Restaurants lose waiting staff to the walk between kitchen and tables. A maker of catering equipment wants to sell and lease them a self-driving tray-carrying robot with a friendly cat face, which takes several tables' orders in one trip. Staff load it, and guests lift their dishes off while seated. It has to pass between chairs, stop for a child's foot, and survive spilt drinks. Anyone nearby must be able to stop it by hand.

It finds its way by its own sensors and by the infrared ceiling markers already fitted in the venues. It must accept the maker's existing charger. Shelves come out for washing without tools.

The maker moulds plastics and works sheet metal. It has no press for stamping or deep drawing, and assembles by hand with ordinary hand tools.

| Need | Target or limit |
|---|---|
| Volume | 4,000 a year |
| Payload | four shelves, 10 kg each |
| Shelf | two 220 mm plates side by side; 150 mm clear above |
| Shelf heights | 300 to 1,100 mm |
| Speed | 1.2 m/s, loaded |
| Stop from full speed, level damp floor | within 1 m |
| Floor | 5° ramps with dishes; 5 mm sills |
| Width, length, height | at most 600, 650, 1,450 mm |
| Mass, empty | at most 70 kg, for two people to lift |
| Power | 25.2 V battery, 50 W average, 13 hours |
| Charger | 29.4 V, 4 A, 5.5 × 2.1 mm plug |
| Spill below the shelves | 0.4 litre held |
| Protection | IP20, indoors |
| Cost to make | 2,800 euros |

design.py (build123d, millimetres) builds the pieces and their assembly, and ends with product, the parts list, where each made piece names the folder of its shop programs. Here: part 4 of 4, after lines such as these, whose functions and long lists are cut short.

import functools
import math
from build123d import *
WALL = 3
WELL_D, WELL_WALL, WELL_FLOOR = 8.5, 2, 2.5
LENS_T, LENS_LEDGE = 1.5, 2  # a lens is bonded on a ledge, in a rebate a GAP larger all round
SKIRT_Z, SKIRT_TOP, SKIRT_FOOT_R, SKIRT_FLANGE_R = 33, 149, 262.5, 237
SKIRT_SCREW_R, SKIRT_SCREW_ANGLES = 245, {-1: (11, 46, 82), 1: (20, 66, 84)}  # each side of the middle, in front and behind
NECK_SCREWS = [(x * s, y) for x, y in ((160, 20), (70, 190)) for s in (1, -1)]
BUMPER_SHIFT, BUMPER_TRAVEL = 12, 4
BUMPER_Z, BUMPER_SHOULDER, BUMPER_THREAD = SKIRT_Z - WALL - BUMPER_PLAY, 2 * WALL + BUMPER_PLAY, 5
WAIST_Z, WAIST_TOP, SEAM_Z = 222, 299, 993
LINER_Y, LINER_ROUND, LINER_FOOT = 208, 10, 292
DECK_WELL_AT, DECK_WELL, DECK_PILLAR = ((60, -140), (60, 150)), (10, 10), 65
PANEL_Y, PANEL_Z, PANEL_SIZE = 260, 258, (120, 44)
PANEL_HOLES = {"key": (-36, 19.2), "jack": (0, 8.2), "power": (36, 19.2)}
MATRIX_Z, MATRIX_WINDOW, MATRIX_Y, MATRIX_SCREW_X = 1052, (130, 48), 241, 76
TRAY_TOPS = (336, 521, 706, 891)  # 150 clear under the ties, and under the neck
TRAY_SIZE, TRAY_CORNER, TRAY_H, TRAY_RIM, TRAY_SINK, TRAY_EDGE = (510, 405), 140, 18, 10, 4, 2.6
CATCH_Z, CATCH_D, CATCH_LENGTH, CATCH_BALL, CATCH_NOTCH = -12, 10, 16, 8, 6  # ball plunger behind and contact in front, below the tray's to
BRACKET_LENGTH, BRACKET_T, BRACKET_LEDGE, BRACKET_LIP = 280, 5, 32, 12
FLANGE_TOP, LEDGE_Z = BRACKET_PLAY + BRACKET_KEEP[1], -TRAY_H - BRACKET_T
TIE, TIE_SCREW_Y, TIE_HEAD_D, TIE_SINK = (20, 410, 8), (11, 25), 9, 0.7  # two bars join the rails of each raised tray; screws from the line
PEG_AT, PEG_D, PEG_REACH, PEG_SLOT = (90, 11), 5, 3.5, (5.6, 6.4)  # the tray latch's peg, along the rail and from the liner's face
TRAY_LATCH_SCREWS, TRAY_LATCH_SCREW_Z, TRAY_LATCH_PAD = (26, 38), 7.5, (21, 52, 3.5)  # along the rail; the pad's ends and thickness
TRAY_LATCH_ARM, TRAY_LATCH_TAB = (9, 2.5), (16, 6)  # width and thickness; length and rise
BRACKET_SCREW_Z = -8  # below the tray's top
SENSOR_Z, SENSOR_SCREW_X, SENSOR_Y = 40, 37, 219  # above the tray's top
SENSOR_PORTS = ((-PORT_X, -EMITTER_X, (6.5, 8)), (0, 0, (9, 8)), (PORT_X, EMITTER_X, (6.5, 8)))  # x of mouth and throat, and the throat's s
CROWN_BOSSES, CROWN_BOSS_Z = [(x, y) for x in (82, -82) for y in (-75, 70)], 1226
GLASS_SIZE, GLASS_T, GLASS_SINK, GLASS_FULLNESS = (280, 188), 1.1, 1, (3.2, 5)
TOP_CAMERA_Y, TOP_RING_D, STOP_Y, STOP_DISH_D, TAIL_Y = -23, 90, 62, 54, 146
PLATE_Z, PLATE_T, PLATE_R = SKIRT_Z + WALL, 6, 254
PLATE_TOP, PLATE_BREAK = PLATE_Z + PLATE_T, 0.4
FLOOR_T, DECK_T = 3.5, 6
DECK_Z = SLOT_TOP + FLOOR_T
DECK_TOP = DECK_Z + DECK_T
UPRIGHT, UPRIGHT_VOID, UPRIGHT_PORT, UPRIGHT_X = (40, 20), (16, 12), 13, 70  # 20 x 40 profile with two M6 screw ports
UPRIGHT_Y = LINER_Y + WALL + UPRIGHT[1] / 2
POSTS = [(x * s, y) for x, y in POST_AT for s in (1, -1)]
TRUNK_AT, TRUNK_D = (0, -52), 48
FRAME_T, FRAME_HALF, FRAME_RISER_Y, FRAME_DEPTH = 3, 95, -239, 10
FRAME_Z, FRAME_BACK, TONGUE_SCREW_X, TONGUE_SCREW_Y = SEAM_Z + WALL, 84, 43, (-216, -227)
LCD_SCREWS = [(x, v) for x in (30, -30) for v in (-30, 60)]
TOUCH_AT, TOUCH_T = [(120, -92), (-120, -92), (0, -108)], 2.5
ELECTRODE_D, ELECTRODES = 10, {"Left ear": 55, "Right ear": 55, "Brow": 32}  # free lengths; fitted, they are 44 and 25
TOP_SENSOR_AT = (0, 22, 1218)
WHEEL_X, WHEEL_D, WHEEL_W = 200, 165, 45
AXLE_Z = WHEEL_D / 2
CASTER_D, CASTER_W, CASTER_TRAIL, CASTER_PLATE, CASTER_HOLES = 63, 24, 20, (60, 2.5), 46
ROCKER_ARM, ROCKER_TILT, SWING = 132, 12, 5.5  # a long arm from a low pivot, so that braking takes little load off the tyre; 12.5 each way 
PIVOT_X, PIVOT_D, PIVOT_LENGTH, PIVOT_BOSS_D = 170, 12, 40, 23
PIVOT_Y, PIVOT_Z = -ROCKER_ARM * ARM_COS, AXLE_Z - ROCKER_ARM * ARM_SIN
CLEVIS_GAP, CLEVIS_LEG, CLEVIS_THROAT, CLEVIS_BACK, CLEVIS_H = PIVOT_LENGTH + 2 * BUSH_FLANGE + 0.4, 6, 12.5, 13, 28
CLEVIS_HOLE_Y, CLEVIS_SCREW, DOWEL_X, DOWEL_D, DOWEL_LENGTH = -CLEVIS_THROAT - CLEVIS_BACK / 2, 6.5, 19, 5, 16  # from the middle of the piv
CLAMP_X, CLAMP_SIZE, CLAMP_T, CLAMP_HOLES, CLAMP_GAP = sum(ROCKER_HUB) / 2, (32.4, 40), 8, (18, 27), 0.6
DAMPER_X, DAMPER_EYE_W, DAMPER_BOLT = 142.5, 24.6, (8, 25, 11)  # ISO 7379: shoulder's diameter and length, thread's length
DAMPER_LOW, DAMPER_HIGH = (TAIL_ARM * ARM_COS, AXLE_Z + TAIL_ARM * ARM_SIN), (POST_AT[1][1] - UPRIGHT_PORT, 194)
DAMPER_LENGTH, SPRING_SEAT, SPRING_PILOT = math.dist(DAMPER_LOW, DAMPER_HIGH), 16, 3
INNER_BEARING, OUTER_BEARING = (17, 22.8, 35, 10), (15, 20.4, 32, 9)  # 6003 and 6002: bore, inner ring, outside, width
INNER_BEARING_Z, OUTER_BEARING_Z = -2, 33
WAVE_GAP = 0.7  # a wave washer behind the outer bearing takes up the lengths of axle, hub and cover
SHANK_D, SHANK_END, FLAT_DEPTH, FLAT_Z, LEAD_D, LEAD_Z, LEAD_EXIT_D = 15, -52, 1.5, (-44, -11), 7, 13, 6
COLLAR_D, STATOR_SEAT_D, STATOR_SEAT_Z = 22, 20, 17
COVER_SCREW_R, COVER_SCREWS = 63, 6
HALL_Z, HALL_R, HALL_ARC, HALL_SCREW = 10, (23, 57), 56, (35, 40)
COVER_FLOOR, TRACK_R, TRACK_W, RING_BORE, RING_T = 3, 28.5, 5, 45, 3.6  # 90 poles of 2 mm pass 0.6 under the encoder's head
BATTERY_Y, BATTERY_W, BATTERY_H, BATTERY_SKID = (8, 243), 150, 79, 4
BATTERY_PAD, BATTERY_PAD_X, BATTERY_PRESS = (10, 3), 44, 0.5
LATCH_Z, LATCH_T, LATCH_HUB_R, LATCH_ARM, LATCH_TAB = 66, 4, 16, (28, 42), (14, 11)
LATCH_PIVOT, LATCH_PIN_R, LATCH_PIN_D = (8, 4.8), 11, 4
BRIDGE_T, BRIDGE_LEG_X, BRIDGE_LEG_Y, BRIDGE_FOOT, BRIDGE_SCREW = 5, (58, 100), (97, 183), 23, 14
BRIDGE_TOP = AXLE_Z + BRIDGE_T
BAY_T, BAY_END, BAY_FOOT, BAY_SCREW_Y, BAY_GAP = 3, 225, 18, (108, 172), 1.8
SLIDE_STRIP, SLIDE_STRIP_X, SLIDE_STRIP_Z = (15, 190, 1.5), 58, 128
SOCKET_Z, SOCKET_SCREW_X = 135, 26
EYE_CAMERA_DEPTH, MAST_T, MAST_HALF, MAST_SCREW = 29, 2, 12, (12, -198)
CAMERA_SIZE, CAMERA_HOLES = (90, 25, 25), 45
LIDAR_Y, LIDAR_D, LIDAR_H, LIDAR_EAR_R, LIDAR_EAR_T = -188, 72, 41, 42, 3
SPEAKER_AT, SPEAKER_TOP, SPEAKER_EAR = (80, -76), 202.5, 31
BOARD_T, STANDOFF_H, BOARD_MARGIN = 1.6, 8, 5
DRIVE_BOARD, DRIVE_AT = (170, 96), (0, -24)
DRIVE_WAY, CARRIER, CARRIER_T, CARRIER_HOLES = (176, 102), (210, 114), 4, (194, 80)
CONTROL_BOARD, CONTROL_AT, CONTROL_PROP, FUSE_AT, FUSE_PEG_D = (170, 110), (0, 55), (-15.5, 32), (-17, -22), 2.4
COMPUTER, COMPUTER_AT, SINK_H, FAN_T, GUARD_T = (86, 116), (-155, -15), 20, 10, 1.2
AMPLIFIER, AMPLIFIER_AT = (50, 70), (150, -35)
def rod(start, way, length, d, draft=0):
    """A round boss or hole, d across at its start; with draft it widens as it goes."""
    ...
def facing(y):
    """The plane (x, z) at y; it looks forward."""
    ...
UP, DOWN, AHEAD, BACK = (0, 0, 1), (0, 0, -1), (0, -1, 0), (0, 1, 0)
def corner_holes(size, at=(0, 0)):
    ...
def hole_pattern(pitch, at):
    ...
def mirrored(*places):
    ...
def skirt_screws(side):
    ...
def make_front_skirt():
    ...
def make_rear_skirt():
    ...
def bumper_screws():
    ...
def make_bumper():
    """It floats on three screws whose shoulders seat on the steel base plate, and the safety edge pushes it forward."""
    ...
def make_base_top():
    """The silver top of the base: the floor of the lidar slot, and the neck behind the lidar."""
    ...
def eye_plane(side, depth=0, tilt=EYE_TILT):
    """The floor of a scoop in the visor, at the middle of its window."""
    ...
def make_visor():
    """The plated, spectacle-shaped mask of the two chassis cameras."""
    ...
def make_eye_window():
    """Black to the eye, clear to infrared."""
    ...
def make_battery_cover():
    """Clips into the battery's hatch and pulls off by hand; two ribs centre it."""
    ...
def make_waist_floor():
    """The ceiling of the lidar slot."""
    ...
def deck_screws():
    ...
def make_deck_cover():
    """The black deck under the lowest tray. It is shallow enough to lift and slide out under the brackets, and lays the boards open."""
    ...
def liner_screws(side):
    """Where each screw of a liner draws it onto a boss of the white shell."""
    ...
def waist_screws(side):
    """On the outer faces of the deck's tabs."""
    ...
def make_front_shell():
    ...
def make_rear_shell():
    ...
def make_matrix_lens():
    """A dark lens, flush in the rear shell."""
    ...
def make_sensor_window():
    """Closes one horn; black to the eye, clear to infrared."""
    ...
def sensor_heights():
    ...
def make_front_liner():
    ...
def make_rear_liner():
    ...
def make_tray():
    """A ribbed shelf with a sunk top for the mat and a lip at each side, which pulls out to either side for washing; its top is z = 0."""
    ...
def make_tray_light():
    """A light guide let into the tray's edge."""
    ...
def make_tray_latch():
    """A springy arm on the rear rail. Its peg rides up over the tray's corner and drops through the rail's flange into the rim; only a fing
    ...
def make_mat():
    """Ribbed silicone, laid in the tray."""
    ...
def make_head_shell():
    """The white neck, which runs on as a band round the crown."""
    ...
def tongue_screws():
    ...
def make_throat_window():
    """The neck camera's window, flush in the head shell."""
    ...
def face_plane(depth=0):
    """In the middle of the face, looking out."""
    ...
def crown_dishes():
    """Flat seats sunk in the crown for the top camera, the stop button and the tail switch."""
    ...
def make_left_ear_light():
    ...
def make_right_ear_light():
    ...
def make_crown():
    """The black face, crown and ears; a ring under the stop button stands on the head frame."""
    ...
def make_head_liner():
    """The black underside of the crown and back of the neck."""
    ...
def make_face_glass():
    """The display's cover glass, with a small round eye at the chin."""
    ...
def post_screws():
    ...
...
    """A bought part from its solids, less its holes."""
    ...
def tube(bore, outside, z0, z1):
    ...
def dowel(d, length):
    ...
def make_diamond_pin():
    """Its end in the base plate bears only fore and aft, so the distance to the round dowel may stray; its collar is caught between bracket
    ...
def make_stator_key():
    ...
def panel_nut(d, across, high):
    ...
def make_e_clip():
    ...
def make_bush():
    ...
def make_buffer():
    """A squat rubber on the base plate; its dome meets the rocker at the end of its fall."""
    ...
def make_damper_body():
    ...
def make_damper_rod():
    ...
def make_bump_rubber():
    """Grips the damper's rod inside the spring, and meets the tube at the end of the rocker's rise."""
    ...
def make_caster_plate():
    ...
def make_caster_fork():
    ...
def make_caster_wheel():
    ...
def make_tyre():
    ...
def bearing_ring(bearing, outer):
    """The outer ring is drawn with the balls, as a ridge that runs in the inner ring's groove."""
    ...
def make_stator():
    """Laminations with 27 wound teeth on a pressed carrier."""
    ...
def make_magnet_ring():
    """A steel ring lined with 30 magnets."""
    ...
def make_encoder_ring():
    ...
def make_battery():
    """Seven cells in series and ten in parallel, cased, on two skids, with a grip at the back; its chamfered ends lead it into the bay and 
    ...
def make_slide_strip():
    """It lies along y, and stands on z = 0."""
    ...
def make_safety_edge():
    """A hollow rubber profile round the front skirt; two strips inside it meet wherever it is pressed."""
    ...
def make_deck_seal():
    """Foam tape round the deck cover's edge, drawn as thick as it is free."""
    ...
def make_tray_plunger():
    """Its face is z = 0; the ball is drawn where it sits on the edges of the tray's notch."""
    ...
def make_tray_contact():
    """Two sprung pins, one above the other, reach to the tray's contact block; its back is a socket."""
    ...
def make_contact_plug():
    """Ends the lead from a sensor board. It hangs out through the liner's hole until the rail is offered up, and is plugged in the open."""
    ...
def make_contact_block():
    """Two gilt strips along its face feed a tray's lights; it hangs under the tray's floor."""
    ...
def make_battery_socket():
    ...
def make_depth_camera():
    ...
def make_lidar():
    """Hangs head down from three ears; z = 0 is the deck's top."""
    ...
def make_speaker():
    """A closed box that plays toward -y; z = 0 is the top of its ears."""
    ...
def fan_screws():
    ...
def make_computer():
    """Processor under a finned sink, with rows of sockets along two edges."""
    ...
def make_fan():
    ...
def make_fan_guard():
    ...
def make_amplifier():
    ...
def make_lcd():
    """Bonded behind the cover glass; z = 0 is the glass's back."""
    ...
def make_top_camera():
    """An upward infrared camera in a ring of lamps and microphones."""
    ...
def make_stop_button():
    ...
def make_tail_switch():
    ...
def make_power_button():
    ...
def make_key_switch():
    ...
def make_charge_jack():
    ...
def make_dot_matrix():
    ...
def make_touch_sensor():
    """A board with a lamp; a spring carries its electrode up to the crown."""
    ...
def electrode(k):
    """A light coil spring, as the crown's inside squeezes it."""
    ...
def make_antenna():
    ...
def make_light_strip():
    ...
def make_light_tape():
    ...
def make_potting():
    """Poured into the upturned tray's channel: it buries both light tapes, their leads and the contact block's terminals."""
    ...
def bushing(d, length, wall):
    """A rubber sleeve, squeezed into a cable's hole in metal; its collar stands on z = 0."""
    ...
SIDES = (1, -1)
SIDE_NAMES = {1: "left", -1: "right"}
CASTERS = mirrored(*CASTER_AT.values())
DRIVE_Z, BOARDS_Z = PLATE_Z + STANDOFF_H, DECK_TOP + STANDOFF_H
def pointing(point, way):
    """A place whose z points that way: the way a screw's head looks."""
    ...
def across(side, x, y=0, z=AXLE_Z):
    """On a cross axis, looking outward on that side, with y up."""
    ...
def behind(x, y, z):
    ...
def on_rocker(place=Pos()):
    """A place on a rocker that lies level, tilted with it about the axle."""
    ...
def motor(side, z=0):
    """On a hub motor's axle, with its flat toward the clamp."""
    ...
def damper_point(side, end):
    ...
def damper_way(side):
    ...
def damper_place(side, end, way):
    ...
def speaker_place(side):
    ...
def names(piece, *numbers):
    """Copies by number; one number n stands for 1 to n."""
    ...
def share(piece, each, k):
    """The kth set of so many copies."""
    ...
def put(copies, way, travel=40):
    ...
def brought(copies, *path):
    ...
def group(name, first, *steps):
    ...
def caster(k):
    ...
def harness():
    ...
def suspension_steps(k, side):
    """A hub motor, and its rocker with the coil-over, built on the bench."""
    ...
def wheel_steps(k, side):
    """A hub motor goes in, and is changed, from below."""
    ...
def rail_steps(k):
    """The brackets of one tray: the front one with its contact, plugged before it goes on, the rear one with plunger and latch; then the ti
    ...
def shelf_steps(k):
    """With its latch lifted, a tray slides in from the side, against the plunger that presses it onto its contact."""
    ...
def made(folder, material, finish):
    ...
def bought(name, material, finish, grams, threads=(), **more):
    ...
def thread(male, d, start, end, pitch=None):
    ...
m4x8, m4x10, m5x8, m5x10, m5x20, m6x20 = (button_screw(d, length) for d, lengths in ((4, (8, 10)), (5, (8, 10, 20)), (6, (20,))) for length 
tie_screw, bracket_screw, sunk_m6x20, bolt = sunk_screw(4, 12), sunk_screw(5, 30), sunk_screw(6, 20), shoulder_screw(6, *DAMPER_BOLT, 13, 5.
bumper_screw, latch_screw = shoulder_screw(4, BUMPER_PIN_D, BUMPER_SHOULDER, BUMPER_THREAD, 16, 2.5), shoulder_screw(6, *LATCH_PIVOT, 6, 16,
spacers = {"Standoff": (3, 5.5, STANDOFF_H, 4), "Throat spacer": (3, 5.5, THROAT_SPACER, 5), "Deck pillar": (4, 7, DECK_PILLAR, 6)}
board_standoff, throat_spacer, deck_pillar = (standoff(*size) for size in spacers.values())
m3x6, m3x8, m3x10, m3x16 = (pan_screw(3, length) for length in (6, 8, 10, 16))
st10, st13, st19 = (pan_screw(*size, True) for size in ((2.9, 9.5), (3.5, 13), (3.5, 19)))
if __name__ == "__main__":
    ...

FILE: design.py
    post, upright, clevis, pin, clip, bush, buffer = make_post(), make_upright(), make_pivot_bracket(), make_pivot_pin(), make_e_clip(), make_bush(), make_buffer()
    clamp, key, cheek, bump_rubber, diamond_pin = make_axle_clamp(), make_stator_key(), make_head_cheek(), make_bump_rubber(), make_diamond_pin()
    axle, stator, hall, hub, cover, magnets, tyre, ring = make_axle(), make_stator(), make_hall_board(), make_hub(), make_hub_cover(), make_magnet_ring(), make_tyre(), make_encoder_ring()
    rings = {(bearing, outer): bearing_ring(bearing, outer) for bearing in (INNER_BEARING, OUTER_BEARING) for outer in (False, True)}
    damper_body, damper_rod, spring, pivot_dowel, bearing_washer = make_damper_body(), make_damper_rod(), make_spring(), dowel(DOWEL_D, DOWEL_LENGTH), shaped(tube(15.3, 20, 0, WAVE_GAP))
    caster_plate, caster_fork, caster_wheel = make_caster_plate(), make_caster_fork(), make_caster_wheel()
    camera, eye, speaker, sensor, touch, antenna = make_depth_camera(), make_eye_window(), make_speaker(), make_sensor_board(), make_touch_sensor(), make_antenna()
    bracket, tray, light, tape, mat, nut19 = make_tray_bracket(), make_tray(), make_tray_light(), make_light_tape(), make_mat(), panel_nut(19, 22, 3)
    plunger, contact, contact_block, axle_bushing = make_tray_plunger(), make_tray_contact(), make_contact_block(), bushing(LEAD_EXIT_D, 7, 0.5)
    tie, tray_latch, plug, potting, window = make_cross_tie(), make_tray_latch(), make_contact_plug(), make_potting(), make_sensor_window()
    strip, pad = make_slide_strip(), shaped(rod((0, 0, 0), DOWN, BATTERY_PAD[1], BATTERY_PAD[0]))
    strip_y, bay_x = BAY_END - 5 - SLIDE_STRIP[1] / 2, BATTERY_W / 2 + BAY_GAP
    strips = [Pos(side * x, strip_y, z) * Rot(0, -side * turn, 0) for side in SIDES for x, z, turn in ((bay_x, SLIDE_STRIP_Z, 90), (SLIDE_STRIP_X, BAY_Z, 180))]
    latch = Plane((0, BATTERY_Y[1], LATCH_Z), x_dir=(-1, 0, 0), z_dir=BACK).location
    (_, _, camera_z), (_, _, stop_z), (_, _, tail_z) = crown_dishes()
    panel = {name: behind(x, PANEL_Y, PANEL_Z) for name, (x, _) in PANEL_HOLES.items()}
    under_panel, flip = Pos(0, 0, -WALL) * Rot(180, 0, 0), Rot(0, 180, 0)
    ledges = [Pos(0, end * LINER_Y, z) * Rot(0, 0, 90 + 90 * end) for end in (-1, 1) for z in TRAY_TOPS]
    sensors = [behind(0, -SENSOR_Y - BOARD_T, z) for z in sensor_heights()] + [Pos(TOP_SENSOR_AT) * Pos(0, 0, BOARD_T) * Rot(180, 0, 0)]
    socket = facing(BAY_FRONT - BAY_T).location * Pos(0, SOCKET_Z)
    contacts = [place * behind(0, BRACKET_T, CATCH_Z) for place in ledges[:4]]
    assembly = Compound(children=[
        Pos() * make_base_plate(),  # Base plate-1
        *[Pos(side * PIVOT_X, PIVOT_Y, PIVOT_Z) * clevis for side in SIDES],  # Pivot bracket
        *[pointing((x, y, PLATE_Z), DOWN) * m6x20 for x, y in clevis_screws()],  # Pivot screw
        *[Pos(x, y, PLATE_Z) * pivot_dowel for x, y in dowel_places([1])],  # Pivot dowel
        *[Pos(x, y, PLATE_Z) * diamond_pin for x, y in dowel_places([-1])],  # Diamond pin
        *[Pos(x, y, PLATE_TOP) * buffer for x, y in buffer_places()],  # Buffer
        on_rocker() * make_left_rocker(),  # Left rocker-1
        on_rocker() * make_right_rocker(),  # Right rocker-1
        *[pointing((side * (PIVOT_X + end * PIVOT_LENGTH / 2), PIVOT_Y, PIVOT_Z), (side * end, 0, 0)) * bush for side in SIDES for end in (1, -1)],  # Bush
        *[across(side, PIVOT_X - CLEVIS_GAP / 2 - CLEVIS_LEG, PIVOT_Y, PIVOT_Z) * pin for side in SIDES],  # Pivot pin
        *[across(side, PIVOT_X - CLEVIS_GAP / 2 - CLEVIS_LEG + PIN_GRIP + 0.025, PIVOT_Y, PIVOT_Z) * clip for side in SIDES],  # E clip
        *[motor(side) * axle for side in SIDES],  # Axle
        *[motor(side) * pointing((0, COLLAR_D / 2, LEAD_Z), BACK) * axle_bushing for side in SIDES],  # Axle bushing
        *[on_rocker(Pos(side * CLAMP_X, 0, CLAMP_TOP - CLAMP_T)) * clamp for side in SIDES],  # Axle clamp
        *[on_rocker(pointing((x, y, CLAMP_TOP - CLAMP_T), DOWN)) * m5x20 for side in SIDES for x, y in clamp_screws(side)],  # Clamp screw
        *[motor(side) * key_plane().location * key for side in SIDES],  # Stator key
        *[motor(side) * stator for side in SIDES],  # Stator
        *[motor(side, HALL_Z) * flip * hall for side in SIDES],  # Hall board
        *[motor(side, HALL_Z - BOARD_T) * Pos(x, y) * flip * m3x6 for side in SIDES for x, y in hall_screws()],  # Hall screw
        *[motor(side, INNER_BEARING_Z) * rings[INNER_BEARING, False] for side in SIDES],  # Inner bearing inside
        *[motor(side, INNER_BEARING_Z) * rings[INNER_BEARING, True] for side in SIDES],  # Inner bearing outside
        *[motor(side, OUTER_BEARING_Z) * rings[OUTER_BEARING, False] for side in SIDES],  # Outer bearing inside
        *[motor(side, OUTER_BEARING_Z) * rings[OUTER_BEARING, True] for side in SIDES],  # Outer bearing outside
        *[motor(side, OUTER_BEARING_Z - WAVE_GAP) * bearing_washer for side in SIDES],  # Bearing washer
        *[motor(side) * hub for side in SIDES],  # Hub
        *[motor(side) * magnets for side in SIDES],  # Magnet ring
        *[motor(side) * tyre for side in SIDES],  # Tyre
        *[motor(side) * cover for side in SIDES],  # Hub cover
        *[motor(side, COVER_FLOOR) * ring for side in SIDES],  # Encoder ring
        *[motor(side) * Pos(x, y) * flip * m3x10 for side in SIDES for x, y in cover_screws()],  # Cover screw
        *[Pos(x, y, AXLE_Z) * caster_plate for x, y in CASTERS],  # Caster plate
        *[Pos(x, y, AXLE_Z) * caster_fork for x, y in CASTERS],  # Caster fork
        *[across(1, x, y + CASTER_TRAIL, CASTER_D / 2) * caster_wheel for x, y in CASTERS],  # Caster wheel
        *[pointing((x, y, AXLE_Z - CASTER_PLATE[1]), DOWN) * m5x8 for x, y in caster_pair_screws(-1)],  # Front caster screw
        *[pointing((x, y, AXLE_Z - CASTER_PLATE[1]), DOWN) * m5x8 for x, y in caster_pair_screws(1)],  # Rear caster screw
        *[Pos(x, y, PLATE_TOP) * Rot(0, 0, 90) * post for x, y in POSTS],  # Post
        *[pointing((x, y, z), way) * sunk_m6x20 for z, way in ((PLATE_Z, DOWN), (DECK_TOP, UP)) for x, y in post_screws()],  # Post screw
        *[damper_place(side, DAMPER_HIGH, -1) * damper_body for side in SIDES],  # Damper body
        *[damper_place(side, DAMPER_LOW, 1) * damper_rod for side in SIDES],  # Damper rod
        *[damper_place(side, DAMPER_LOW, 1) * bump_rubber for side in SIDES],  # Bump rubber
        *[damper_place(side, DAMPER_LOW, 1) * Pos(0, 0, SPRING_SEAT) * spring for side in SIDES],  # Spring
        *[pointing((side * (DAMPER_X + way * DAMPER_BOLT[1] / 2), *end), (side * way, 0, 0)) * bolt for side in SIDES for end, way in ((DAMPER_HIGH, 1), (DAMPER_LOW, -1))],  # Damper bolt
        Pos(*DRIVE_AT, PLATE_Z - CARRIER_T) * make_drive_carrier(),  # Drive carrier-1

        *[pointing((x, y, PLATE_Z - CARRIER_T), DOWN) * m4x10 for x, y in hole_pattern(CARRIER_HOLES, DRIVE_AT)],  # Carrier screw
        *[Pos(x, y, PLATE_Z) * board_standoff for x, y in corner_holes(DRIVE_BOARD, DRIVE_AT)],  # Standoff
        *[Pos(x, y, DECK_TOP) * board_standoff for x, y in deck_standoffs()],  # Standoff
        *[Pos(x, y, DRIVE_Z + BOARD_T) * m3x6 for x, y in corner_holes(DRIVE_BOARD, DRIVE_AT)],  # Board screw
        *[Pos(x, y, BOARDS_Z + BOARD_T) * m3x6 for x, y in deck_standoffs()],  # Board screw
        Pos(*DRIVE_AT, DRIVE_Z) * make_drive_board(),  # Drive board-1
        Pos() * make_caster_bridge(),  # Caster bridge-1
        Pos() * make_front_bridge(),  # Front bridge-1
        *[Pos(x, y, PLATE_TOP + BRIDGE_T) * m5x10 for x, y in bridge_screws() + front_bridge_screws()],  # Bridge screw
        Pos() * make_battery_bay(),  # Battery bay-1
        *[Pos(x, y, BRIDGE_TOP + BAY_T) * m4x8 for x, y in bay_screws()],  # Bay screw
        socket * make_battery_socket(),  # Battery socket-1
        *[socket * Pos(x, 0, 3) * m3x6 for x in (SOCKET_SCREW_X, -SOCKET_SCREW_X)],  # Socket screw
        *[place * strip for place in strips],  # Slide strip
        *[pointing((x, BAY_FRONT, SOCKET_Z), AHEAD) * pad for x in (BATTERY_PAD_X, -BATTERY_PAD_X)],  # Battery pad
        Pos(0, 0, BRIDGE_TOP) * make_battery(),  # Battery-1
        latch * make_battery_latch(),  # Battery latch-1
        latch * Pos(0, 0, LATCH_T) * shaped(tube(8.4, 16, 0, 0.5)),  # Latch washer-1
        latch * Pos(0, 0, LATCH_PIVOT[1]) * latch_screw,  # Latch screw-1
        pointing(latch_pin(), BACK) * Pos(0, 0, LATCH_T - 10) * dowel(LATCH_PIN_D, 10),  # Latch pin-1
        Pos() * make_camera_mast(),  # Camera mast-1
        *[Pos(x, y, BRIDGE_TOP + MAST_T) * m4x8 for x, y in mirrored(MAST_SCREW)],  # Mast screw
        *[plane.location * camera for plane in (eye_plane(1, EYE_CAMERA_DEPTH), eye_plane(-1, EYE_CAMERA_DEPTH), throat_camera_plane())],  # Depth camera
        *[place * m3x6 for side in SIDES for place in camera_screws(eye_plane(side, EYE_CAMERA_DEPTH), MAST_T)],  # Camera screw
        Pos() * make_front_skirt(),  # Front skirt-1
        Pos() * make_rear_skirt(),  # Rear skirt-1
        *[pointing((x, y, SKIRT_Z), DOWN) * m4x8 for x, y in skirt_screws(-1) + skirt_screws(1)],  # Skirt screw
        Pos() * make_safety_edge(),  # Safety edge-1
        Pos() * make_bumper(),  # Bumper-1
        *[pointing((x, y, BUMPER_Z), DOWN) * bumper_screw for x, y in bumper_screws()],  # Bumper screw
        Pos() * make_base_top(),  # Base top-1
        *[speaker_place(side) * speaker for side in SIDES],  # Speaker
        *[pointing((x, y, SPEAKER_TOP - 3), DOWN) * st13 for x, y in speaker_screws()],  # Speaker screw
        Pos() * make_visor(),  # Visor-1
        *[eye_plane(side).location * eye for side in SIDES],  # Eye window
        Pos() * make_battery_cover(),  # Battery cover-1
        Pos() * make_waist_floor(),  # Waist floor-1
        Pos() * make_light_strip(),  # Light strip-1
        Pos() * make_upper_deck(),  # Upper deck-1
        *[Pos(x, y, DECK_TOP) * st19 for x, y in NECK_SCREWS],  # Neck screw
        Pos(*TRUNK_AT, DECK_TOP) * bushing(TRUNK_D, DECK_T, 2),  # Trunk bushing-1
        Pos(0, LIDAR_Y, DECK_TOP) * make_lidar(),  # Lidar-1
        *[Pos(x, y, DECK_TOP + LIDAR_EAR_T) * m3x6 for x, y in lidar_screws()],  # Lidar screw
        Pos(*CONTROL_AT, BOARDS_Z) * make_control_board(),  # Control board-1
        Pos(*COMPUTER_AT, BOARDS_Z) * make_computer(),  # Computer-1
        Pos(*COMPUTER_AT, BOARDS_Z + SINK_H) * make_fan(),  # Fan-1
        Pos(*COMPUTER_AT, BOARDS_Z + SINK_H + FAN_T) * make_fan_guard(),  # Fan guard-1
        *[Pos(*COMPUTER_AT, BOARDS_Z + SINK_H + FAN_T + GUARD_T) * Pos(x, y) * m3x16 for x, y in fan_screws()],  # Fan screw
        Pos(*AMPLIFIER_AT, BOARDS_Z) * make_amplifier(),  # Amplifier-1
        *[Pos(x, y, DECK_TOP) * upright for y in (-UPRIGHT_Y, UPRIGHT_Y) for x in (UPRIGHT_X, -UPRIGHT_X)],  # Upright
        *[pointing((x, y, DECK_Z), DOWN) * sunk_m6x20 for x, y in upright_screws()],  # Upright screw
        Pos() * make_front_shell(),  # Front shell-1
        Pos() * make_rear_shell(),  # Rear shell-1
        *[pointing((x, y + DECK_T, z), BACK) * st19 for x, y, z in waist_screws(-1)],  # Waist screw
        *[pointing((x, y + WELL_FLOOR, z), BACK) * m4x8 for x, y, z in waist_screws(1)],  # Rear shell screw
        panel["key"] * make_key_switch(),  # Key switch-1
        panel["power"] * make_power_button(),  # Power button-1
        *[panel[name] * under_panel * nut19 for name in ("key", "power")],  # Switch nut
        panel["jack"] * make_charge_jack(),  # Charge jack-1
        panel["jack"] * under_panel * panel_nut(8, 13, 4),  # Jack nut-1
        Pos() * make_matrix_lens(),  # Matrix lens-1
        behind(0, MATRIX_Y, MATRIX_Z) * make_dot_matrix(),  # Dot matrix-1
        *[pointing((x, MATRIX_Y - BOARD_T, MATRIX_Z), AHEAD) * st13 for x in (MATRIX_SCREW_X, -MATRIX_SCREW_X)],  # Matrix screw
        *[Pos(x, y, DECK_TOP) * deck_pillar for x, y in deck_screws()],  # Deck pillar
        Pos() * make_deck_cover(),  # Deck cover-1
        Pos() * make_deck_seal(),  # Deck seal-1
        *[Pos(x, y, DECK_TOP + DECK_PILLAR + WELL_FLOOR) * m4x8 for x, y in deck_screws()],  # Deck screw
        Pos() * make_front_liner(),  # Front liner-1
        Pos() * make_rear_liner(),  # Rear liner-1
        *[pointing((x, y - end * WELL_FLOOR, z), (0, -end, 0)) * st13 for end in (-1, 1) for x, y, z in liner_screws(end)],  # Liner screw
        *[behind(x, -LINER_Y - LENS_T, z) * window for z in sensor_heights() for x, _, _ in SENSOR_PORTS],  # Sensor window
        *[behind(x, LINER_Y + WALL, 1032) * antenna for x in (25, -25)],  # Antenna
        *[place * sensor for place in sensors],  # Sensor board
        *[place * Pos(x, 0) * flip * st10 for place in sensors for x in (SENSOR_SCREW_X, -SENSOR_SCREW_X)],  # Sensor screw
        *[place * bracket for place in ledges],  # Tray bracket
        *[place * pointing((x, BRACKET_T, BRACKET_SCREW_Z), BACK) * bracket_screw for place in ledges for x in (UPRIGHT_X, -UPRIGHT_X)],  # Bracket screw
        *[Pos(x, 0, z + LEDGE_Z - TIE[2]) * tie for z in TRAY_TOPS[1:] for x in (UPRIGHT_X, -UPRIGHT_X)],  # Cross tie
        *[pointing((x, y, z + LEDGE_Z - TIE[2] + TIE_SINK), DOWN) * tie_screw for z in TRAY_TOPS[1:] for x in (UPRIGHT_X, -UPRIGHT_X) for _, y in tie_holes()],  # Tie screw
        *[place * tray_latch for place in ledges[4:]],  # Tray latch
        *[place * behind(x, BRACKET_T + TRAY_LATCH_PAD[2], TRAY_LATCH_SCREW_Z) * m3x8 for place in ledges[4:] for x in TRAY_LATCH_SCREWS],  # Tray latch screw
        *[place * contact for place in contacts],  # Tray contact
        *[place * plug for place in contacts],  # Contact plug
        *[place * pointing((0, BRACKET_T, CATCH_Z), BACK) * plunger for place in ledges[4:]],  # Tray plunger
        *[Pos(0, 0, z) * tray for z in TRAY_TOPS],  # Tray
        *[Pos(0, 0, z) * contact_block for z in TRAY_TOPS],  # Contact block
        *[Pos(0, 0, z) * Rot(0, 0, turn) * light for z in TRAY_TOPS for turn in (0, 180)],  # Tray light
        *[Pos(0, 0, z) * Rot(0, 0, turn) * tape for z in TRAY_TOPS for turn in (0, 180)],  # Light tape
        *[Pos(0, 0, z) * potting for z in TRAY_TOPS],  # Potting
        *[Pos(0, 0, z - TRAY_SINK) * mat for z in TRAY_TOPS],  # Mat
        Pos() * make_head_shell(),  # Head shell-1
        Pos() * make_throat_window(),  # Throat window-1
        Pos() * make_head_frame(),  # Head frame-1
        *[place * cheek for place in cheek_places()],  # Head cheek
        *[pointing((x, y, SEAM_Z), DOWN) * m3x6 for x, y in tongue_screws()],  # Tongue screw
        *[Pos(x, y, FRAME_Z + FRAME_T) * m6x20 for x, y in upright_screws() if y < 0],  # Frame screw
        *[place * throat_spacer for place in camera_screws(throat_camera_plane(), 0)],  # Throat spacer
        *[place * m3x8 for place in camera_screws(throat_camera_plane(0), FRAME_T)],  # Throat screw
        *[Pos(x, y, CROWN_BOSS_Z) * Rot(0, 0, 180 * (x < 0)) * touch for x, y in TOUCH_AT],  # Touch sensor
        Pos() * electrode(0),  # Left ear electrode-1
        Pos() * electrode(1),  # Right ear electrode-1
        Pos() * electrode(2),  # Brow electrode-1
        Pos() * make_crown(),  # Crown-1
        Pos() * make_left_ear_light(),  # Left ear light-1
        Pos() * make_right_ear_light(),  # Right ear light-1
        face_plane(GLASS_SINK).location * make_face_glass(),  # Face glass-1
        face_plane(GLASS_SINK).location * make_lcd(),  # Lcd-1
        *[face_plane(FRAME_DEPTH + FRAME_T).location * Pos(x, v) * flip * m3x8 for x, v in LCD_SCREWS],  # Lcd screw
        Pos(0, TOP_CAMERA_Y, camera_z) * make_top_camera(),  # Top camera-1
        Pos(0, STOP_Y, stop_z) * make_stop_button(),  # Stop button-1
        Pos(0, STOP_Y, stop_z) * under_panel * panel_nut(16, 19, 3),  # Stop nut-1
        Pos(0, TAIL_Y, tail_z) * make_tail_switch(),  # Tail switch-1
        Pos(0, TAIL_Y, tail_z) * under_panel * panel_nut(12, 14, 2.5),  # Tail nut-1
        Pos() * make_head_liner(),  # Head liner-1
        *[pointing((x, y, CROWN_BOSS_Z - FRAME_T - WELL_FLOOR), DOWN) * st19 for x, y in CROWN_BOSSES],  # Crown screw
    ])

    WHITE, BLACK, STEEL, BRIGHT = "#f1f2f5 plastic", "black plastic", "mild steel S235", "stainless steel"
    CASTER, DAMPER = "swivel castor 63 mm, 60 x 60 plate, polyurethane wheel", "oil damper, 85 to 123 mm between rubber-bushed eyes, with spring seats"
    MOTOR, DISPLAY = "frameless outer-rotor brushless motor 24 V 100 W, 27 slots, 30 poles, 5 N m at 5 A, 0.8 ohm", "10.1 inch LCD 1280 x 800 with bonded touch glass, 12 V 5 W"
    # Every machine screw in metal goes in with thread locker, which has no join of its own here
    screws = {"ISO7380 M4x8": "Bay, Mast, Deck, Skirt, Rear shell", "ISO7380 M4x10": "Carrier", "ISO7380 M5x8": "Front caster, Rear caster", "ISO7380 M5x10": "Bridge",
              "ISO7380 M5x20": "Clamp", "ISO7380 M6x20": "Pivot, Frame", "ISO7045 M3x6": "Hall, Board, Socket, Camera, Lidar, Tongue", "ISO7045 M3x8": "Throat, Lcd, Tray latch",
              "ISO7045 M3x10": "Cover", "ISO7045 M3x16": "Fan", "TAPPING 2.9x9.5": "Sensor", "TAPPING 3.5x13": "Speaker, Matrix, Liner", "TAPPING 3.5x19": "Waist, Neck, Crown",
              "ISO10642 M4x12": "Tie", "ISO10642 M5x30": "Bracket", "ISO10642 M6x20": "Post, Upright"}
    wheels = [(k, side, SIDE_NAMES[side]) for k, side in enumerate(SIDES, 1)]
    swivels = [(k, x, y, f"{'left' if x > 0 else 'right'} {'front' if y < 0 else 'rear'}") for k, (x, y) in enumerate(CASTERS, 1)]
    product = {
        "name": "Cat-faced restaurant delivery robot",
        "yearly": 4000,
        "pieces": {
            **{name: made(name.lower().replace(" ", "_"), material, finish) for material, finish, pieces in (
                ("ABS", WHITE, ("Front skirt", "Rear skirt", "Battery cover", "Waist floor", "Head shell")), ("ABS", "#f1f2f5 paint", ("Front shell", "Rear shell")),
                ("ABS", "#d3d4db plastic", ("Bumper",)), ("ABS", "#9db2c8 paint", ("Base top",)), ("ABS", "chrome", ("Visor",)),
                ("ABS", BLACK, ("Deck cover", "Front liner", "Rear liner", "Crown", "Head liner")), ("PC-ABS", BLACK, ("Tray",)), ("silicone", "black rubber", ("Mat",)),
                ("PC", "#0c0e14 plastic", ("Eye window", "Sensor window", "Throat window", "Matrix lens")), ("PC", "#8fd2ff plastic", ("Tray light",)), ("PC", "#e6f6ff plastic", ("Left ear light", "Right ear light")),
                (STEEL, "black paint", ("Base plate", "Drive carrier", "Upper deck", "Caster bridge", "Front bridge", "Head frame", "Head cheek")), (STEEL, "zinc steel", ("Axle clamp", "Battery latch")), ("steel DC01", "zinc steel", ("Battery bay", "Camera mast")),
                ("aluminium 6063-T6", "aluminium", ("Upright", "Post", "Pivot bracket")), ("aluminium 6063-T6", "black paint", ("Tray bracket", "Cross tie")), ("acetal (POM)", BLACK, ("Tray latch",)),
                ("aluminium A380", "aluminium", ("Left rocker", "Right rocker", "Hub", "Hub cover")), ("steel C45", "blackened steel", ("Axle", "Pivot pin")), ("spring steel", "blackened steel", ("Spring",)),
                ("FR4", "green plastic", ("Drive board", "Control board", "Sensor board", "Hall board"))) for name in pieces},
            **{f"{use} screw": {"bought": size} for size, uses in screws.items() for use in uses.split(", ")},
            "E clip": {"bought": "DIN6799 9"}, "Charge jack": {"bought": "JACK 5.5x2.1"}, "Jack nut": {"bought": "ISO4035 M8x1"},
            "Pivot dowel": {"bought": "ISO2338 5x16"}, "Latch pin": {"bought": "ISO2338 4x10"}, "Latch washer": {"bought": "DIN137 M8"}, "Battery pad": {"bought": "FOOT 10x3"},
            **{name: bought(f"hexagon standoff M{d} x {high}, male and female", "steel", "zinc steel", round(0.006 * across ** 2 * high, 1),
                            [thread(True, d, (0, 0, 0), (0, 0, -stud)), thread(False, d, (0, 0, high), (0, 0, high - 2 * d))]) for name, (d, across, high, stud) in spacers.items()},
            **{f"{place} bearing {part}": {"bought": size} for place, size in (("Inner", "BEARING 6003"), ("Outer", "BEARING 6002")) for part in ("inside", "outside")},
            "Stator": bought(MOTOR, "electrical steel", "copper", 900, [thread(False, 3, (x, y, HALL_Z), (x, y, HALL_Z + 8)) for x, y in hall_screws()]),
            "Magnet ring": bought(MOTOR, "steel", "steel", 440),
            "Encoder ring": bought("magnetic encoder ring 45 x 62 x 3.6, 90 poles on its face", "ferrite", "dark grey plastic", 18),
            "Stator key": bought("parallel key DIN 6885 A 6 x 6 x 14", "steel", "steel", 3.5),
            "Diamond pin": bought("hardened diamond locating pin 5 x 16 with a collar 8 x 1.5, shank p6, relieved end g6", "steel", "steel", 2.5),
            "Tyre": bought("solid rubber tyre 165 x 45, wet-grip tread 60 Shore A", "rubber", "black rubber", 380),
            "Bush": bought("flanged plain bush 12 x 14 x 12, PTFE lined", "bronze", "bronze", 6),
            "Buffer": bought("domed rubber buffer 25 x 20, 55 Shore A, with M6 stud", "rubber", "black rubber", 16, [thread(True, 6, (0, 0, 0), (0, 0, -PLATE_T))]),
            "Bump rubber": bought("bump stop 14 x 9 for a 6 mm damper rod, 80 Shore A", "rubber", "black rubber", 1.2),
            "Bearing washer": bought("wave washer 15.3 x 20 x 0.25, free height 1.5, 60 N", "spring steel", "blackened steel", 0.3),
            "Bumper screw": bought("wide-head shoulder screw 6 x 6.5, M4", "steel", "blackened steel", 6, [thread(True, 4, (0, 0, -BUMPER_SHOULDER), (0, 0, -BUMPER_SHOULDER - BUMPER_THREAD))]),
            "Latch screw": bought("wide-head shoulder screw 8 x 4.8, M6", "steel", "blackened steel", 9, [thread(True, 6, (0, 0, -LATCH_PIVOT[1]), (0, 0, -LATCH_PIVOT[1] - 6))]),
            "Safety edge": bought("self-adhesive safety edge 14 x 8, switching at 2 mm, with 8.2 kohm end resistor", "rubber EPDM", "black rubber", 40),
            "Deck seal": bought("self-adhesive closed-cell EPDM foam tape 4.2 x 4.2", "foam", "black rubber", 4),
            "Slide strip": bought("self-adhesive nylon slide strip 15 x 190 x 1.5", "PA6", "white plastic", 5),
            "Tray plunger": bought("smooth ball spring plunger 10 x 16 with collar, 8 mm ball, 3 mm stroke, 20 to 35 N", "stainless steel", BRIGHT, 6),
            "Tray contact": bought("press-in spring contact 10 x 16 with collar and keyed socket, two poles, 2 mm stroke, 12 V 2 A", "plastic", BLACK, 3),
            "Contact plug": bought("keyed crimp plug, two poles, 2 mm pitch, friction lock", "plastic", "white plastic", 0.4),
            "Potting": bought("clear flexible polyurethane potting resin", "polyurethane", "clear", 82),
            "Contact block": bought("sealed contact block, two poles, 12 V 2 A", "plastic", BLACK, 9),
            "Damper body": bought(DAMPER, "aluminium", "black paint", 45), "Damper rod": bought(DAMPER, "steel", "steel", 35),
            "Damper bolt": bought("shoulder screw ISO 7379 8 x 25, M6", "steel", "blackened steel", 17, [thread(True, 6, (0, 0, -DAMPER_BOLT[1]), (0, 0, -DAMPER_BOLT[1] - DAMPER_BOLT[2]))]),
            "Caster plate": bought(CASTER, "steel", "zinc steel", 120), "Caster fork": bought(CASTER, "steel", "blackened steel", 110), "Caster wheel": bought(CASTER, "polyurethane", "black rubber", 95),
            "Battery": bought("lithium-ion battery pack 25.2 V 32 Ah with protection board and thermistor", "plastic", "dark grey plastic", 5200),
            "Battery socket": bought("blind-mate battery socket 30 A, two poles, its blade floating 1.5 mm each way", "plastic", BLACK, 20),
            "Depth camera": bought("USB depth camera 90 x 25 x 25, 5 V 2 W", "aluminium", "dark grey paint", 72, [thread(False, 3, (x, 0, 0), (x, 0, 6)) for x in (CAMERA_HOLES / 2, -CAMERA_HOLES / 2)]),
            "Lidar": bought("360 degree lidar 72 x 41, 25 m, 5 V 2 W", "plastic", BLACK, 190),
            "Speaker": bought("boxed speaker 8 ohm 20 W", "plastic", BLACK, 90),
            "Computer": bought("single-board computer 12 V 15 W with heat sink, Wi-Fi and USB", "FR4", "dark green plastic", 210, [thread(False, 3, (x, y, SINK_H), (x, y, SINK_H - 9)) for x, y in fan_screws()]),
            "Fan": bought("fan 50 x 10, 12 V 1 W", "plastic", BLACK, 20),
            "Amplifier": bought("class D amplifier module 2 x 20 W, 14 to 36 V", "FR4", "blue plastic", 55),
            "Trunk bushing": bought("sleeve grommet for a 48 mm hole", "rubber", "black rubber", 4),
            "Axle bushing": bought("sleeve grommet for a 6 mm hole", "rubber", "black rubber", 0.1),
            "Fan guard": bought("finger guard for a 50 mm fan", "steel", "chrome", 6),
            "Light strip": bought("self-adhesive LED strip in a diffusing PVC sleeve, 12 V 6 W", "PVC", "#8fd2ff plastic", 35),
            "Light tape": bought("self-adhesive LED tape 8 mm, 12 V 1 W", "polyimide", "white plastic", 5),
            "Key switch": bought("key switch 19 mm, 30 V 5 A", "steel", BRIGHT, 40, [thread(True, 19, (0, 0, 0), (0, 0, -10), 1)]),
            "Power button": bought("push button 19 mm, 30 V 2 A", "steel", BRIGHT, 25, [thread(True, 19, (0, 0, 0), (0, 0, -10), 1)]),
            "Switch nut": bought("panel nut M19 x 1", "brass", BRIGHT, 3, [thread(False, 19, (0, 0, 0), (0, 0, 3), 1)]),
            "Stop button": bought("latching emergency stop button 16 mm, two normally closed contacts, 30 V 3 A", "plastic", "#c8201c plastic", 25, [thread(True, 16, (0, 0, 0), (0, 0, -12), 1)]),
            "Stop nut": bought("panel nut M16 x 1", "brass", BRIGHT, 3, [thread(False, 16, (0, 0, 0), (0, 0, 3), 1)]),
            "Tail switch": bought("push button 12 mm, 30 V 1 A", "steel", "dark grey paint", 8, [thread(True, 12, (0, 0, 0), (0, 0, -10), 0.75)]),
            "Tail nut": bought("panel nut M12 x 0.75", "brass", BRIGHT, 1.2, [thread(False, 12, (0, 0, 0), (0, 0, 2.5), 0.75)]),
            "Dot matrix": bought("LED dot-matrix module 48 x 16, 5 V 3 W", "FR4", BLACK, 60),
            "Antenna": bought("self-adhesive Wi-Fi antenna", "FR4", BLACK, 3),
            "Touch sensor": bought("capacitive touch module with LED, 5 V 0.2 W", "FR4", "blue plastic", 4),
            **{f"{place} electrode": bought(f"touch spring {ELECTRODE_D} x {free}, wire 0.5", "steel", "steel", 0.6) for place, free in ELECTRODES.items()},
            "Face glass": bought(DISPLAY, "glass", "#101116 plastic", 130),
            "Lcd": bought(DISPLAY, "steel", "steel", 320, [thread(False, 3, (x, v, GLASS_SINK - FRAME_DEPTH), (x, v, GLASS_SINK - FRAME_DEPTH + 6)) for x, v in LCD_SCREWS]),
            "Top camera": bought("infrared marker camera with microphone ring, USB, 5 V 3 W", "plastic", "#1c1d22 plastic", 110),
        },
        "bodies": {
            "chassis": ["Base plate-1"],
            **{f"{name} rocker": [f"{name.title()} rocker-1", *share("Bush", 2, k), *share("Clamp screw", 4, k), *share("Hall screw", 2, k), f"Damper bolt-{2 * k}",
                                  *(f"{piece}-{k}" for piece in ("Axle", "Axle clamp", "Axle bushing", "Stator key", "Stator", "Hall board", "Inner bearing inside", "Outer bearing inside", "Bearing washer"))] for k, _, name in wheels},
            **{f"{name} wheel": [*(f"{piece}-{k}" for piece in ("Hub", "Magnet ring", "Tyre", "Hub cover", "Encoder ring", "Inner bearing outside", "Outer bearing outside")),
                                 *share("Cover screw", COVER_SCREWS, k)] for k, _, name in wheels},
            **{f"{name} damper": [f"Damper body-{k}", f"Spring-{k}"] for k, _, name in wheels},
            **{f"{name} damper rod": [f"Damper rod-{k}", f"Bump rubber-{k}"] for k, _, name in wheels},
            "bumper": ["Bumper-1"],
            "battery latch": ["Battery latch-1"],
            **{f"{name} fork": [f"Caster fork-{k}"] for k, _, _, name in swivels},
            **{f"{name} caster": [f"Caster wheel-{k}"] for k, _, _, name in swivels},
        },
        "joins": [
            *([f"{a}-{k}", f"{b}-{k}", how] for k, _, _ in wheels for a, b, how in (
                ("Stator", "Axle", "press"), ("Bump rubber", "Damper rod", "press"), ("Axle bushing", "Axle", "press"), ("Inner bearing outside", "Hub cover", "press"),
                ("Outer bearing outside", "Hub", "press"), ("Magnet ring", "Hub", "glue"), ("Tyre", "Hub", "glue"), ("Encoder ring", "Hub cover", "glue"))),
            *([bush, f"{name.title()} rocker-1", "press"] for k, _, name in wheels for bush in share("Bush", 2, k)),
            *([light, f"Tray-{k}", "glue"] for k in range(1, 5) for light in share("Tray light", 2, k)),
            *([f"Light tape-{k}", f"Tray light-{k}", "glue"] for k in range(1, 9)),
            *([f"Mat-{k}", f"Tray-{k}", "rests"] for k in range(1, 5)),
            *([copy, on, "glue"] for on, copies in {
                "Visor-1": names("Eye window", 2), "Front skirt-1": ["Visor-1", "Safety edge-1"], "Waist floor-1": ["Light strip-1"], "Rear shell-1": ["Matrix lens-1"], "Rear liner-1": names("Antenna", 2),
                "Front liner-1": names("Sensor window", 9), "Deck cover-1": ["Deck seal-1"], "Battery bay-1": names("Slide strip", 4) + names("Battery pad", 2),
                "Head shell-1": ["Throat window-1"], "Head frame-1": names("Touch sensor", 3), "Crown-1": ["Left ear light-1", "Right ear light-1", "Face glass-1", "Top camera-1"]}.items() for copy in copies),
            *([f"{place} electrode-1", f"Touch sensor-{k}", "solder"] for k, place in enumerate(ELECTRODES, 1)),
            *([copy, "Head frame-1", "weld"] for copy in names("Head cheek", 2)),
            ["Trunk bushing-1", "Upper deck-1", "press"],
            *(join for k in range(1, 5) for join in ([f"Tray contact-{k}", f"Tray bracket-{k}", "press"], [f"Tray plunger-{k}", f"Tray bracket-{k + 4}", "press"], [f"Contact block-{k}", f"Tray-{k}", "glue"],
                                                     [f"Tray-{k}", f"Tray plunger-{k}", "snap"],
                                                     [f"Contact plug-{k}", f"Tray contact-{k}", "press"], [f"Potting-{k}", f"Tray-{k}", "glue"])),
            *([copy, f"Pivot bracket-{k}", "press"] for k, _, _ in wheels for copy in (f"Pivot dowel-{k}", f"Diamond pin-{k}")),
            ["Latch pin-1", "Caster bridge-1", "press"],
            ["Battery cover-1", "Rear skirt-1", "snap"],
        ],
        "joints": [
            *(joint for _, side, name in wheels for joint in (
                {"name": f"{name} suspension", "type": "hinge", "on": "chassis", "moves": f"{name} rocker", "at": [side * PIVOT_X, PIVOT_Y, PIVOT_Z], "axis": [1, 0, 0], "range": [-SWING, SWING]},
                {"name": f"{name} wheel", "type": "hinge", "on": f"{name} rocker", "moves": f"{name} wheel", "at": [side * WHEEL_X, 0, AXLE_Z], "axis": [1, 0, 0]},
                {"name": f"{name} damper eye", "type": "hinge", "on": "chassis", "moves": f"{name} damper", "at": damper_point(side, DAMPER_HIGH), "axis": [1, 0, 0]},
                {"name": f"{name} damper stroke", "type": "slide", "on": f"{name} damper", "moves": f"{name} damper rod", "at": damper_point(side, DAMPER_LOW) + damper_way(side) * 50, "axis": damper_way(side)})),
            *(joint for _, x, y, name in swivels for joint in (
                {"name": f"{name} swivel", "type": "hinge", "on": "chassis", "moves": f"{name} fork", "at": [x, y, AXLE_Z - 10], "axis": [0, 0, 1]},
                {"name": f"{name} caster", "type": "hinge", "on": f"{name} fork", "moves": f"{name} caster", "at": [x, y + CASTER_TRAIL, CASTER_D / 2], "axis": [1, 0, 0]})),
            {"name": "bumper", "type": "slide", "on": "chassis", "moves": "bumper", "at": [0, -SKIRT_SCREW_R, BUMPER_Z + WALL / 2], "axis": [0, 1, 0], "range": [0, BUMPER_TRAVEL], "holds_by": ["Safety edge-1", "Bumper-1"]},
            {"name": "battery latch", "type": "hinge", "on": "chassis", "moves": "battery latch", "at": [0, BATTERY_Y[1] + LATCH_T / 2, LATCH_Z], "axis": [0, -1, 0], "range": [0, 90], "holds_by": ["Latch washer-1", "Battery latch-1"]},
        ],
        "bends": [["Safety edge-1", "Bumper-1"]],
        "limbs": [{"name": f"tray latch {k}", "of": f"Tray latch-{k}", "box": [[TRAY_LATCH_PAD[1] + 1, BRACKET_T, -PEG_REACH - 1], [BRACKET_LENGTH / 2, BRACKET_LEDGE, BRACKET_LIP + 1]],
                   "at": [-TRAY_LATCH_PAD[1] - 1, LINER_Y - PEG_AT[1], z + FLANGE_TOP + TRAY_LATCH_ARM[1] / 2], "axis": [0, 1, 0], "range": [0, 7]} for k, z in enumerate(TRAY_TOPS, 1)],

        "stops": [{"joint": f"{name} suspension", "at": at, "between": pair} for k, _, name in wheels
                  for at, pair in ((-SWING, [f"{name.title()} rocker-1", f"Buffer-{k}"]), (SWING, [f"Bump rubber-{k}", f"Damper body-{k}"]))]
                 + [{"joint": "bumper", "at": at, "between": ["Bumper-1", "Bumper screw-2"]} for at in (0, BUMPER_TRAVEL)]
                 + [{"joint": "battery latch", "at": at, "between": ["Battery latch-1", "Latch pin-1"]} for at in (0, 90)],
        "loops": [{"between": [f"{name} damper rod", f"{name} rocker"], "at": damper_point(side, DAMPER_LOW), "axis": [1, 0, 0]} for _, side, name in wheels],
        "springs": [{"copy": f"Spring-{k}", "from": [f"{name} damper rod", damper_point(side, DAMPER_LOW) + damper_way(side) * SPRING_SEAT],
                     "to": [f"{name} damper", damper_point(side, DAMPER_HIGH) - damper_way(side) * SPRING_SEAT]} for k, side, name in wheels],
        "drives": [{"joint": f"{name} wheel", "by": [f"Stator-{k}", f"Magnet ring-{k}"], "rated": 5, "peak": 12, "speed": 1080, "brake": False} for k, _, name in wheels],
        "rolls": {"along": [0, -1, 0], "wheels": [[f"{name} wheel", f"Tyre-{k}"] for k, _, name in wheels] + [[f"{name} caster", f"Caster wheel-{k}"] for k, _, _, name in swivels]},
        "tools": [{"on": f"Tray-{k}", "at": [0, 0, z], "payload_kg": 10} for k, z in enumerate(TRAY_TOPS, 1)],
        "carries": [{"on": [tray], "newtons": 100} for tray in names("Tray", 4)],
        # Rails. Pack, 25.2 V (23 to 29.4), 30 A: battery socket, 25 A fuse on the control board. The charge jack feeds it 29.4 V 4 A through a 5 A fuse and a diode;
        # a plug in the jack opens its switch contact, which holds the drive relay off and tells the controller.
        # Drive rail, 25.2 V, 24 A peak: charged through 50 ohm, then through the control board's relay, whose coil runs through the stop button's first contact; a 7 mm lead to the drive board.
        # Each hub motor, 5 A rated and 12 A peak, with its Hall sensors and encoder: one channel of the drive board, by a 6 mm lead through the axle that forks to two plugs.
        # No friction brakes: the drive holds. The stop button's second contact reaches the drive board by the CAN lead, and shorts the windings there without the controller.
        # Whenever the drive board loses its gate supply (key, fuse, CAN plug, pack), a relay for each motor drops and shorts its windings by normally closed contacts.
        # Logic rail, 25.2 V, 5 A fuse, behind the key switch and the power button's latch: amplifier (two speakers), both converters, and by the CAN lead the drive board's gate and logic supplies.
        # 12 V, 5 A (4 A drawn at most): computer with its fan, display and USB, base light strip, relay coil; tray sensors behind a 1.1 A resettable fuse.
        # Each tray's lights, 0.17 A: a high-side switch and a 0.35 A resettable fuse on a sensor board, by a plugged lead to the tray's contact, which is dead while they are off.
        # 5 V, 2 A: chassis controller, gyro and dot matrix. Lidar, three depth cameras and top camera (with the touch sensors) hang on the computer's USB.
        # Power button, tail switch and the bumper's safety edge: inputs of the control board. No two of its sockets take the same plug.
        # Leads are drawn without their plugs, ties and the slack that lets a hatch be lowered
        "cables": harness(),
        "order": [
            {"put": ["Base plate-1"]}, *(group(f"{name} pivot", f"Pivot bracket-{k}", put([f"Pivot dowel-{k}", f"Diamond pin-{k}"], DOWN)) for k, _, name in wheels),
            *(put(f"@{name} pivot", UP) for _, _, name in wheels), put(names("Pivot screw", 4), DOWN), put(names("Buffer", 2), UP),
            *(step for k, side, _ in wheels for step in suspension_steps(k, side)),
            put(names("Post", 4), UP, 190), put(names("Post screw", 8), DOWN), *(put(f"Damper bolt-{2 * k - 1}", (side, 0, 0), 50) for k, side, _ in wheels),
            group("battery hood", "Battery bay-1", put(names("Slide strip", 4), BACK, 200), put(names("Battery pad", 2), BACK, 230), put("Battery socket-1", AHEAD), put(names("Socket screw", 2), AHEAD)),
            group("battery carrier", "Caster bridge-1", put(caster(3), DOWN), put(caster(4), DOWN), put(names("Rear caster screw", 8), DOWN, 90), put("Latch pin-1", BACK)),
            group("front casters", "Front bridge-1", put(caster(1), DOWN), put(caster(2), DOWN), put(names("Front caster screw", 8), DOWN, 90)),
            put("@battery carrier", UP, 230), put("@front casters", UP, 230), put(names("Bridge screw", 14), UP), put("@battery hood", UP, 150), put(names("Bay screw", 4), UP),
            group("chassis cameras", "Camera mast-1", *(step for k, side, _ in wheels for step in (put(f"Depth camera-{k}", eye_plane(side).z_dir), put(share("Camera screw", 2, k), -eye_plane(side).z_dir, 15)))),
            put("@chassis cameras", UP, 190), put(names("Mast screw", 2), UP),
            put("Front skirt-1", AHEAD, 280), put("Rear skirt-1", BACK, 280), put(names("Skirt screw", 5, 12), DOWN), put("Safety edge-1", AHEAD), put("Bumper-1", AHEAD, 200),
            put(names("Skirt screw", 4) + names("Bumper screw", 3), DOWN),
            *(step for k, side, _ in wheels for step in wheel_steps(k, side)),
            group("drive unit", "Drive carrier-1", put(names("Standoff", 4), UP), put("Drive board-1", UP), put(names("Board screw", 4), UP)),
            put("@drive unit", DOWN, 60), put(names("Carrier screw", 4), DOWN),
            group("base top", "Base top-1", put(names("Speaker", 2), DOWN, 70), put(names("Speaker screw", 4), DOWN, 70)), put("@base top", UP, 90),
            group("visor", "Visor-1", *(put(f"Eye window-{k}", eye_plane(side).z_dir, 20) for k, side, _ in wheels)), put("@visor", AHEAD, 100),
            group("waist floor", "Waist floor-1", put("Light strip-1", DOWN, 10)), put("@waist floor", UP, 20),
            group("deck", "Upper deck-1", put(names("Upright", 4), UP), put(names("Upright screw", 8), DOWN), put("Trunk bushing-1", UP)), put("@deck", UP, 20),
            put(names("Post screw", 9, 16), UP), put(names("Neck screw", 4), UP), put("Lidar-1", UP, 60), put(names("Lidar screw", 3), UP),
            put("Front shell-1", AHEAD, 280), put(names("Waist screw", 2), BACK), put(names("Standoff", 5, 17) + names("Deck pillar", 6), UP),
            put(["Control board-1", "Computer-1", "Amplifier-1"], UP), put(names("Board screw", 5, 17), UP), put("Fan-1", UP), put("Fan guard-1", UP), put(names("Fan screw", 2), UP),
            group("rear shell", "Rear shell-1", put(["Key switch-1", "Power button-1", "Charge jack-1", "Matrix lens-1"], BACK), put([*names("Switch nut", 2), "Jack nut-1"], AHEAD),
                  put("Dot matrix-1", AHEAD), put(names("Matrix screw", 2), AHEAD)),
            put("@rear shell", BACK, 280), put(names("Rear shell screw", 2), BACK),
            group("rear liner", "Rear liner-1", put(names("Antenna", 2), BACK, 70)), brought("@rear liner", (0, -100, 0), (0, 0, 850)), put(names("Liner screw", 7, 16), AHEAD),
            group("neck camera", "Depth camera-3", put(names("Throat spacer", 2), -throat_camera_plane().z_dir)),
            group("head frame", "Head frame-1", put(names("Head cheek", 2), BACK, 330), put("@neck camera", throat_camera_plane().z_dir, 60),
                  put(names("Throat screw", 2), -throat_camera_plane().z_dir, 20), put(names("Touch sensor", 3), UP), put([f"{place} electrode-1" for place in ELECTRODES], UP)),
            group("neck", "Head shell-1", put("Throat window-1", AHEAD, 20), put("@head frame", UP, 280), put(names("Tongue screw", 4), DOWN)),
            put("@neck", UP, 150), put(names("Frame screw", 4), UP, 30),
            group("crown", "Crown-1", put(["Face glass-1", "Lcd-1"], face_plane().z_dir, 60), put(["Left ear light-1", "Right ear light-1", "Top camera-1", "Stop button-1", "Tail switch-1"], UP), put(["Stop nut-1", "Tail nut-1"], DOWN)),
            put("@crown", UP, 200), brought(names("Lcd screw", 4), face_plane().z_dir * -100, (450, 0, 0)),
            group("head liner", "Head liner-1", put("Sensor board-4", UP), put(names("Sensor screw", 7, 8), UP)),
            brought("@head liner", (0, 16, -5), (0, 20, -80), (400, 0, 0)), put(names("Crown screw", 4), DOWN),
            group("front liner", "Front liner-1", put(names("Sensor board", 3), AHEAD), put(names("Sensor screw", 6), AHEAD), put(names("Sensor window", 9), BACK)),
            brought("@front liner", (0, 100, 0), (0, 0, 12), (600, 0, 0)), put(names("Liner screw", 6), BACK),
            *(step for k in range(4, 0, -1) for step in rail_steps(k)),
            group("deck cover", "Deck cover-1", put("Deck seal-1", UP)), brought("@deck cover", (0, 0, 13.5), (600, 0, 0)), put(names("Deck screw", 6), UP),
            *(step for k in range(1, 5) for step in shelf_steps(k)),
            put("Battery-1", BACK, 290), brought("Battery latch-1", (0, 5, 0), (0, 0, 12), (0, 60, 0)), brought("Latch washer-1", (0, 3, 0), (0, 0, 12), (0, 60, 0)),
            brought("Latch screw-1", (0, 60, 0)), put("Battery cover-1", BACK, 60),
        ],
        "show": [{"move": {"roll": 900}, "seconds": 2}, {"light": True, "seconds": 1}, {"move": {"roll": 800, **{f"{name} swivel": 180 for *_, name in swivels}}, "seconds": 0.7},
                 {"move": {"roll": -100}, "seconds": 2}, {"move": {"roll": 0, **{f"{name} swivel": 360 for *_, name in swivels}}, "seconds": 0.7}],
        "spec": {"size": [537, 565, 1290], "grams": 62000, "volts": 25.2, "watts": 50, "run_hours": 13, "ip": 20},
    }
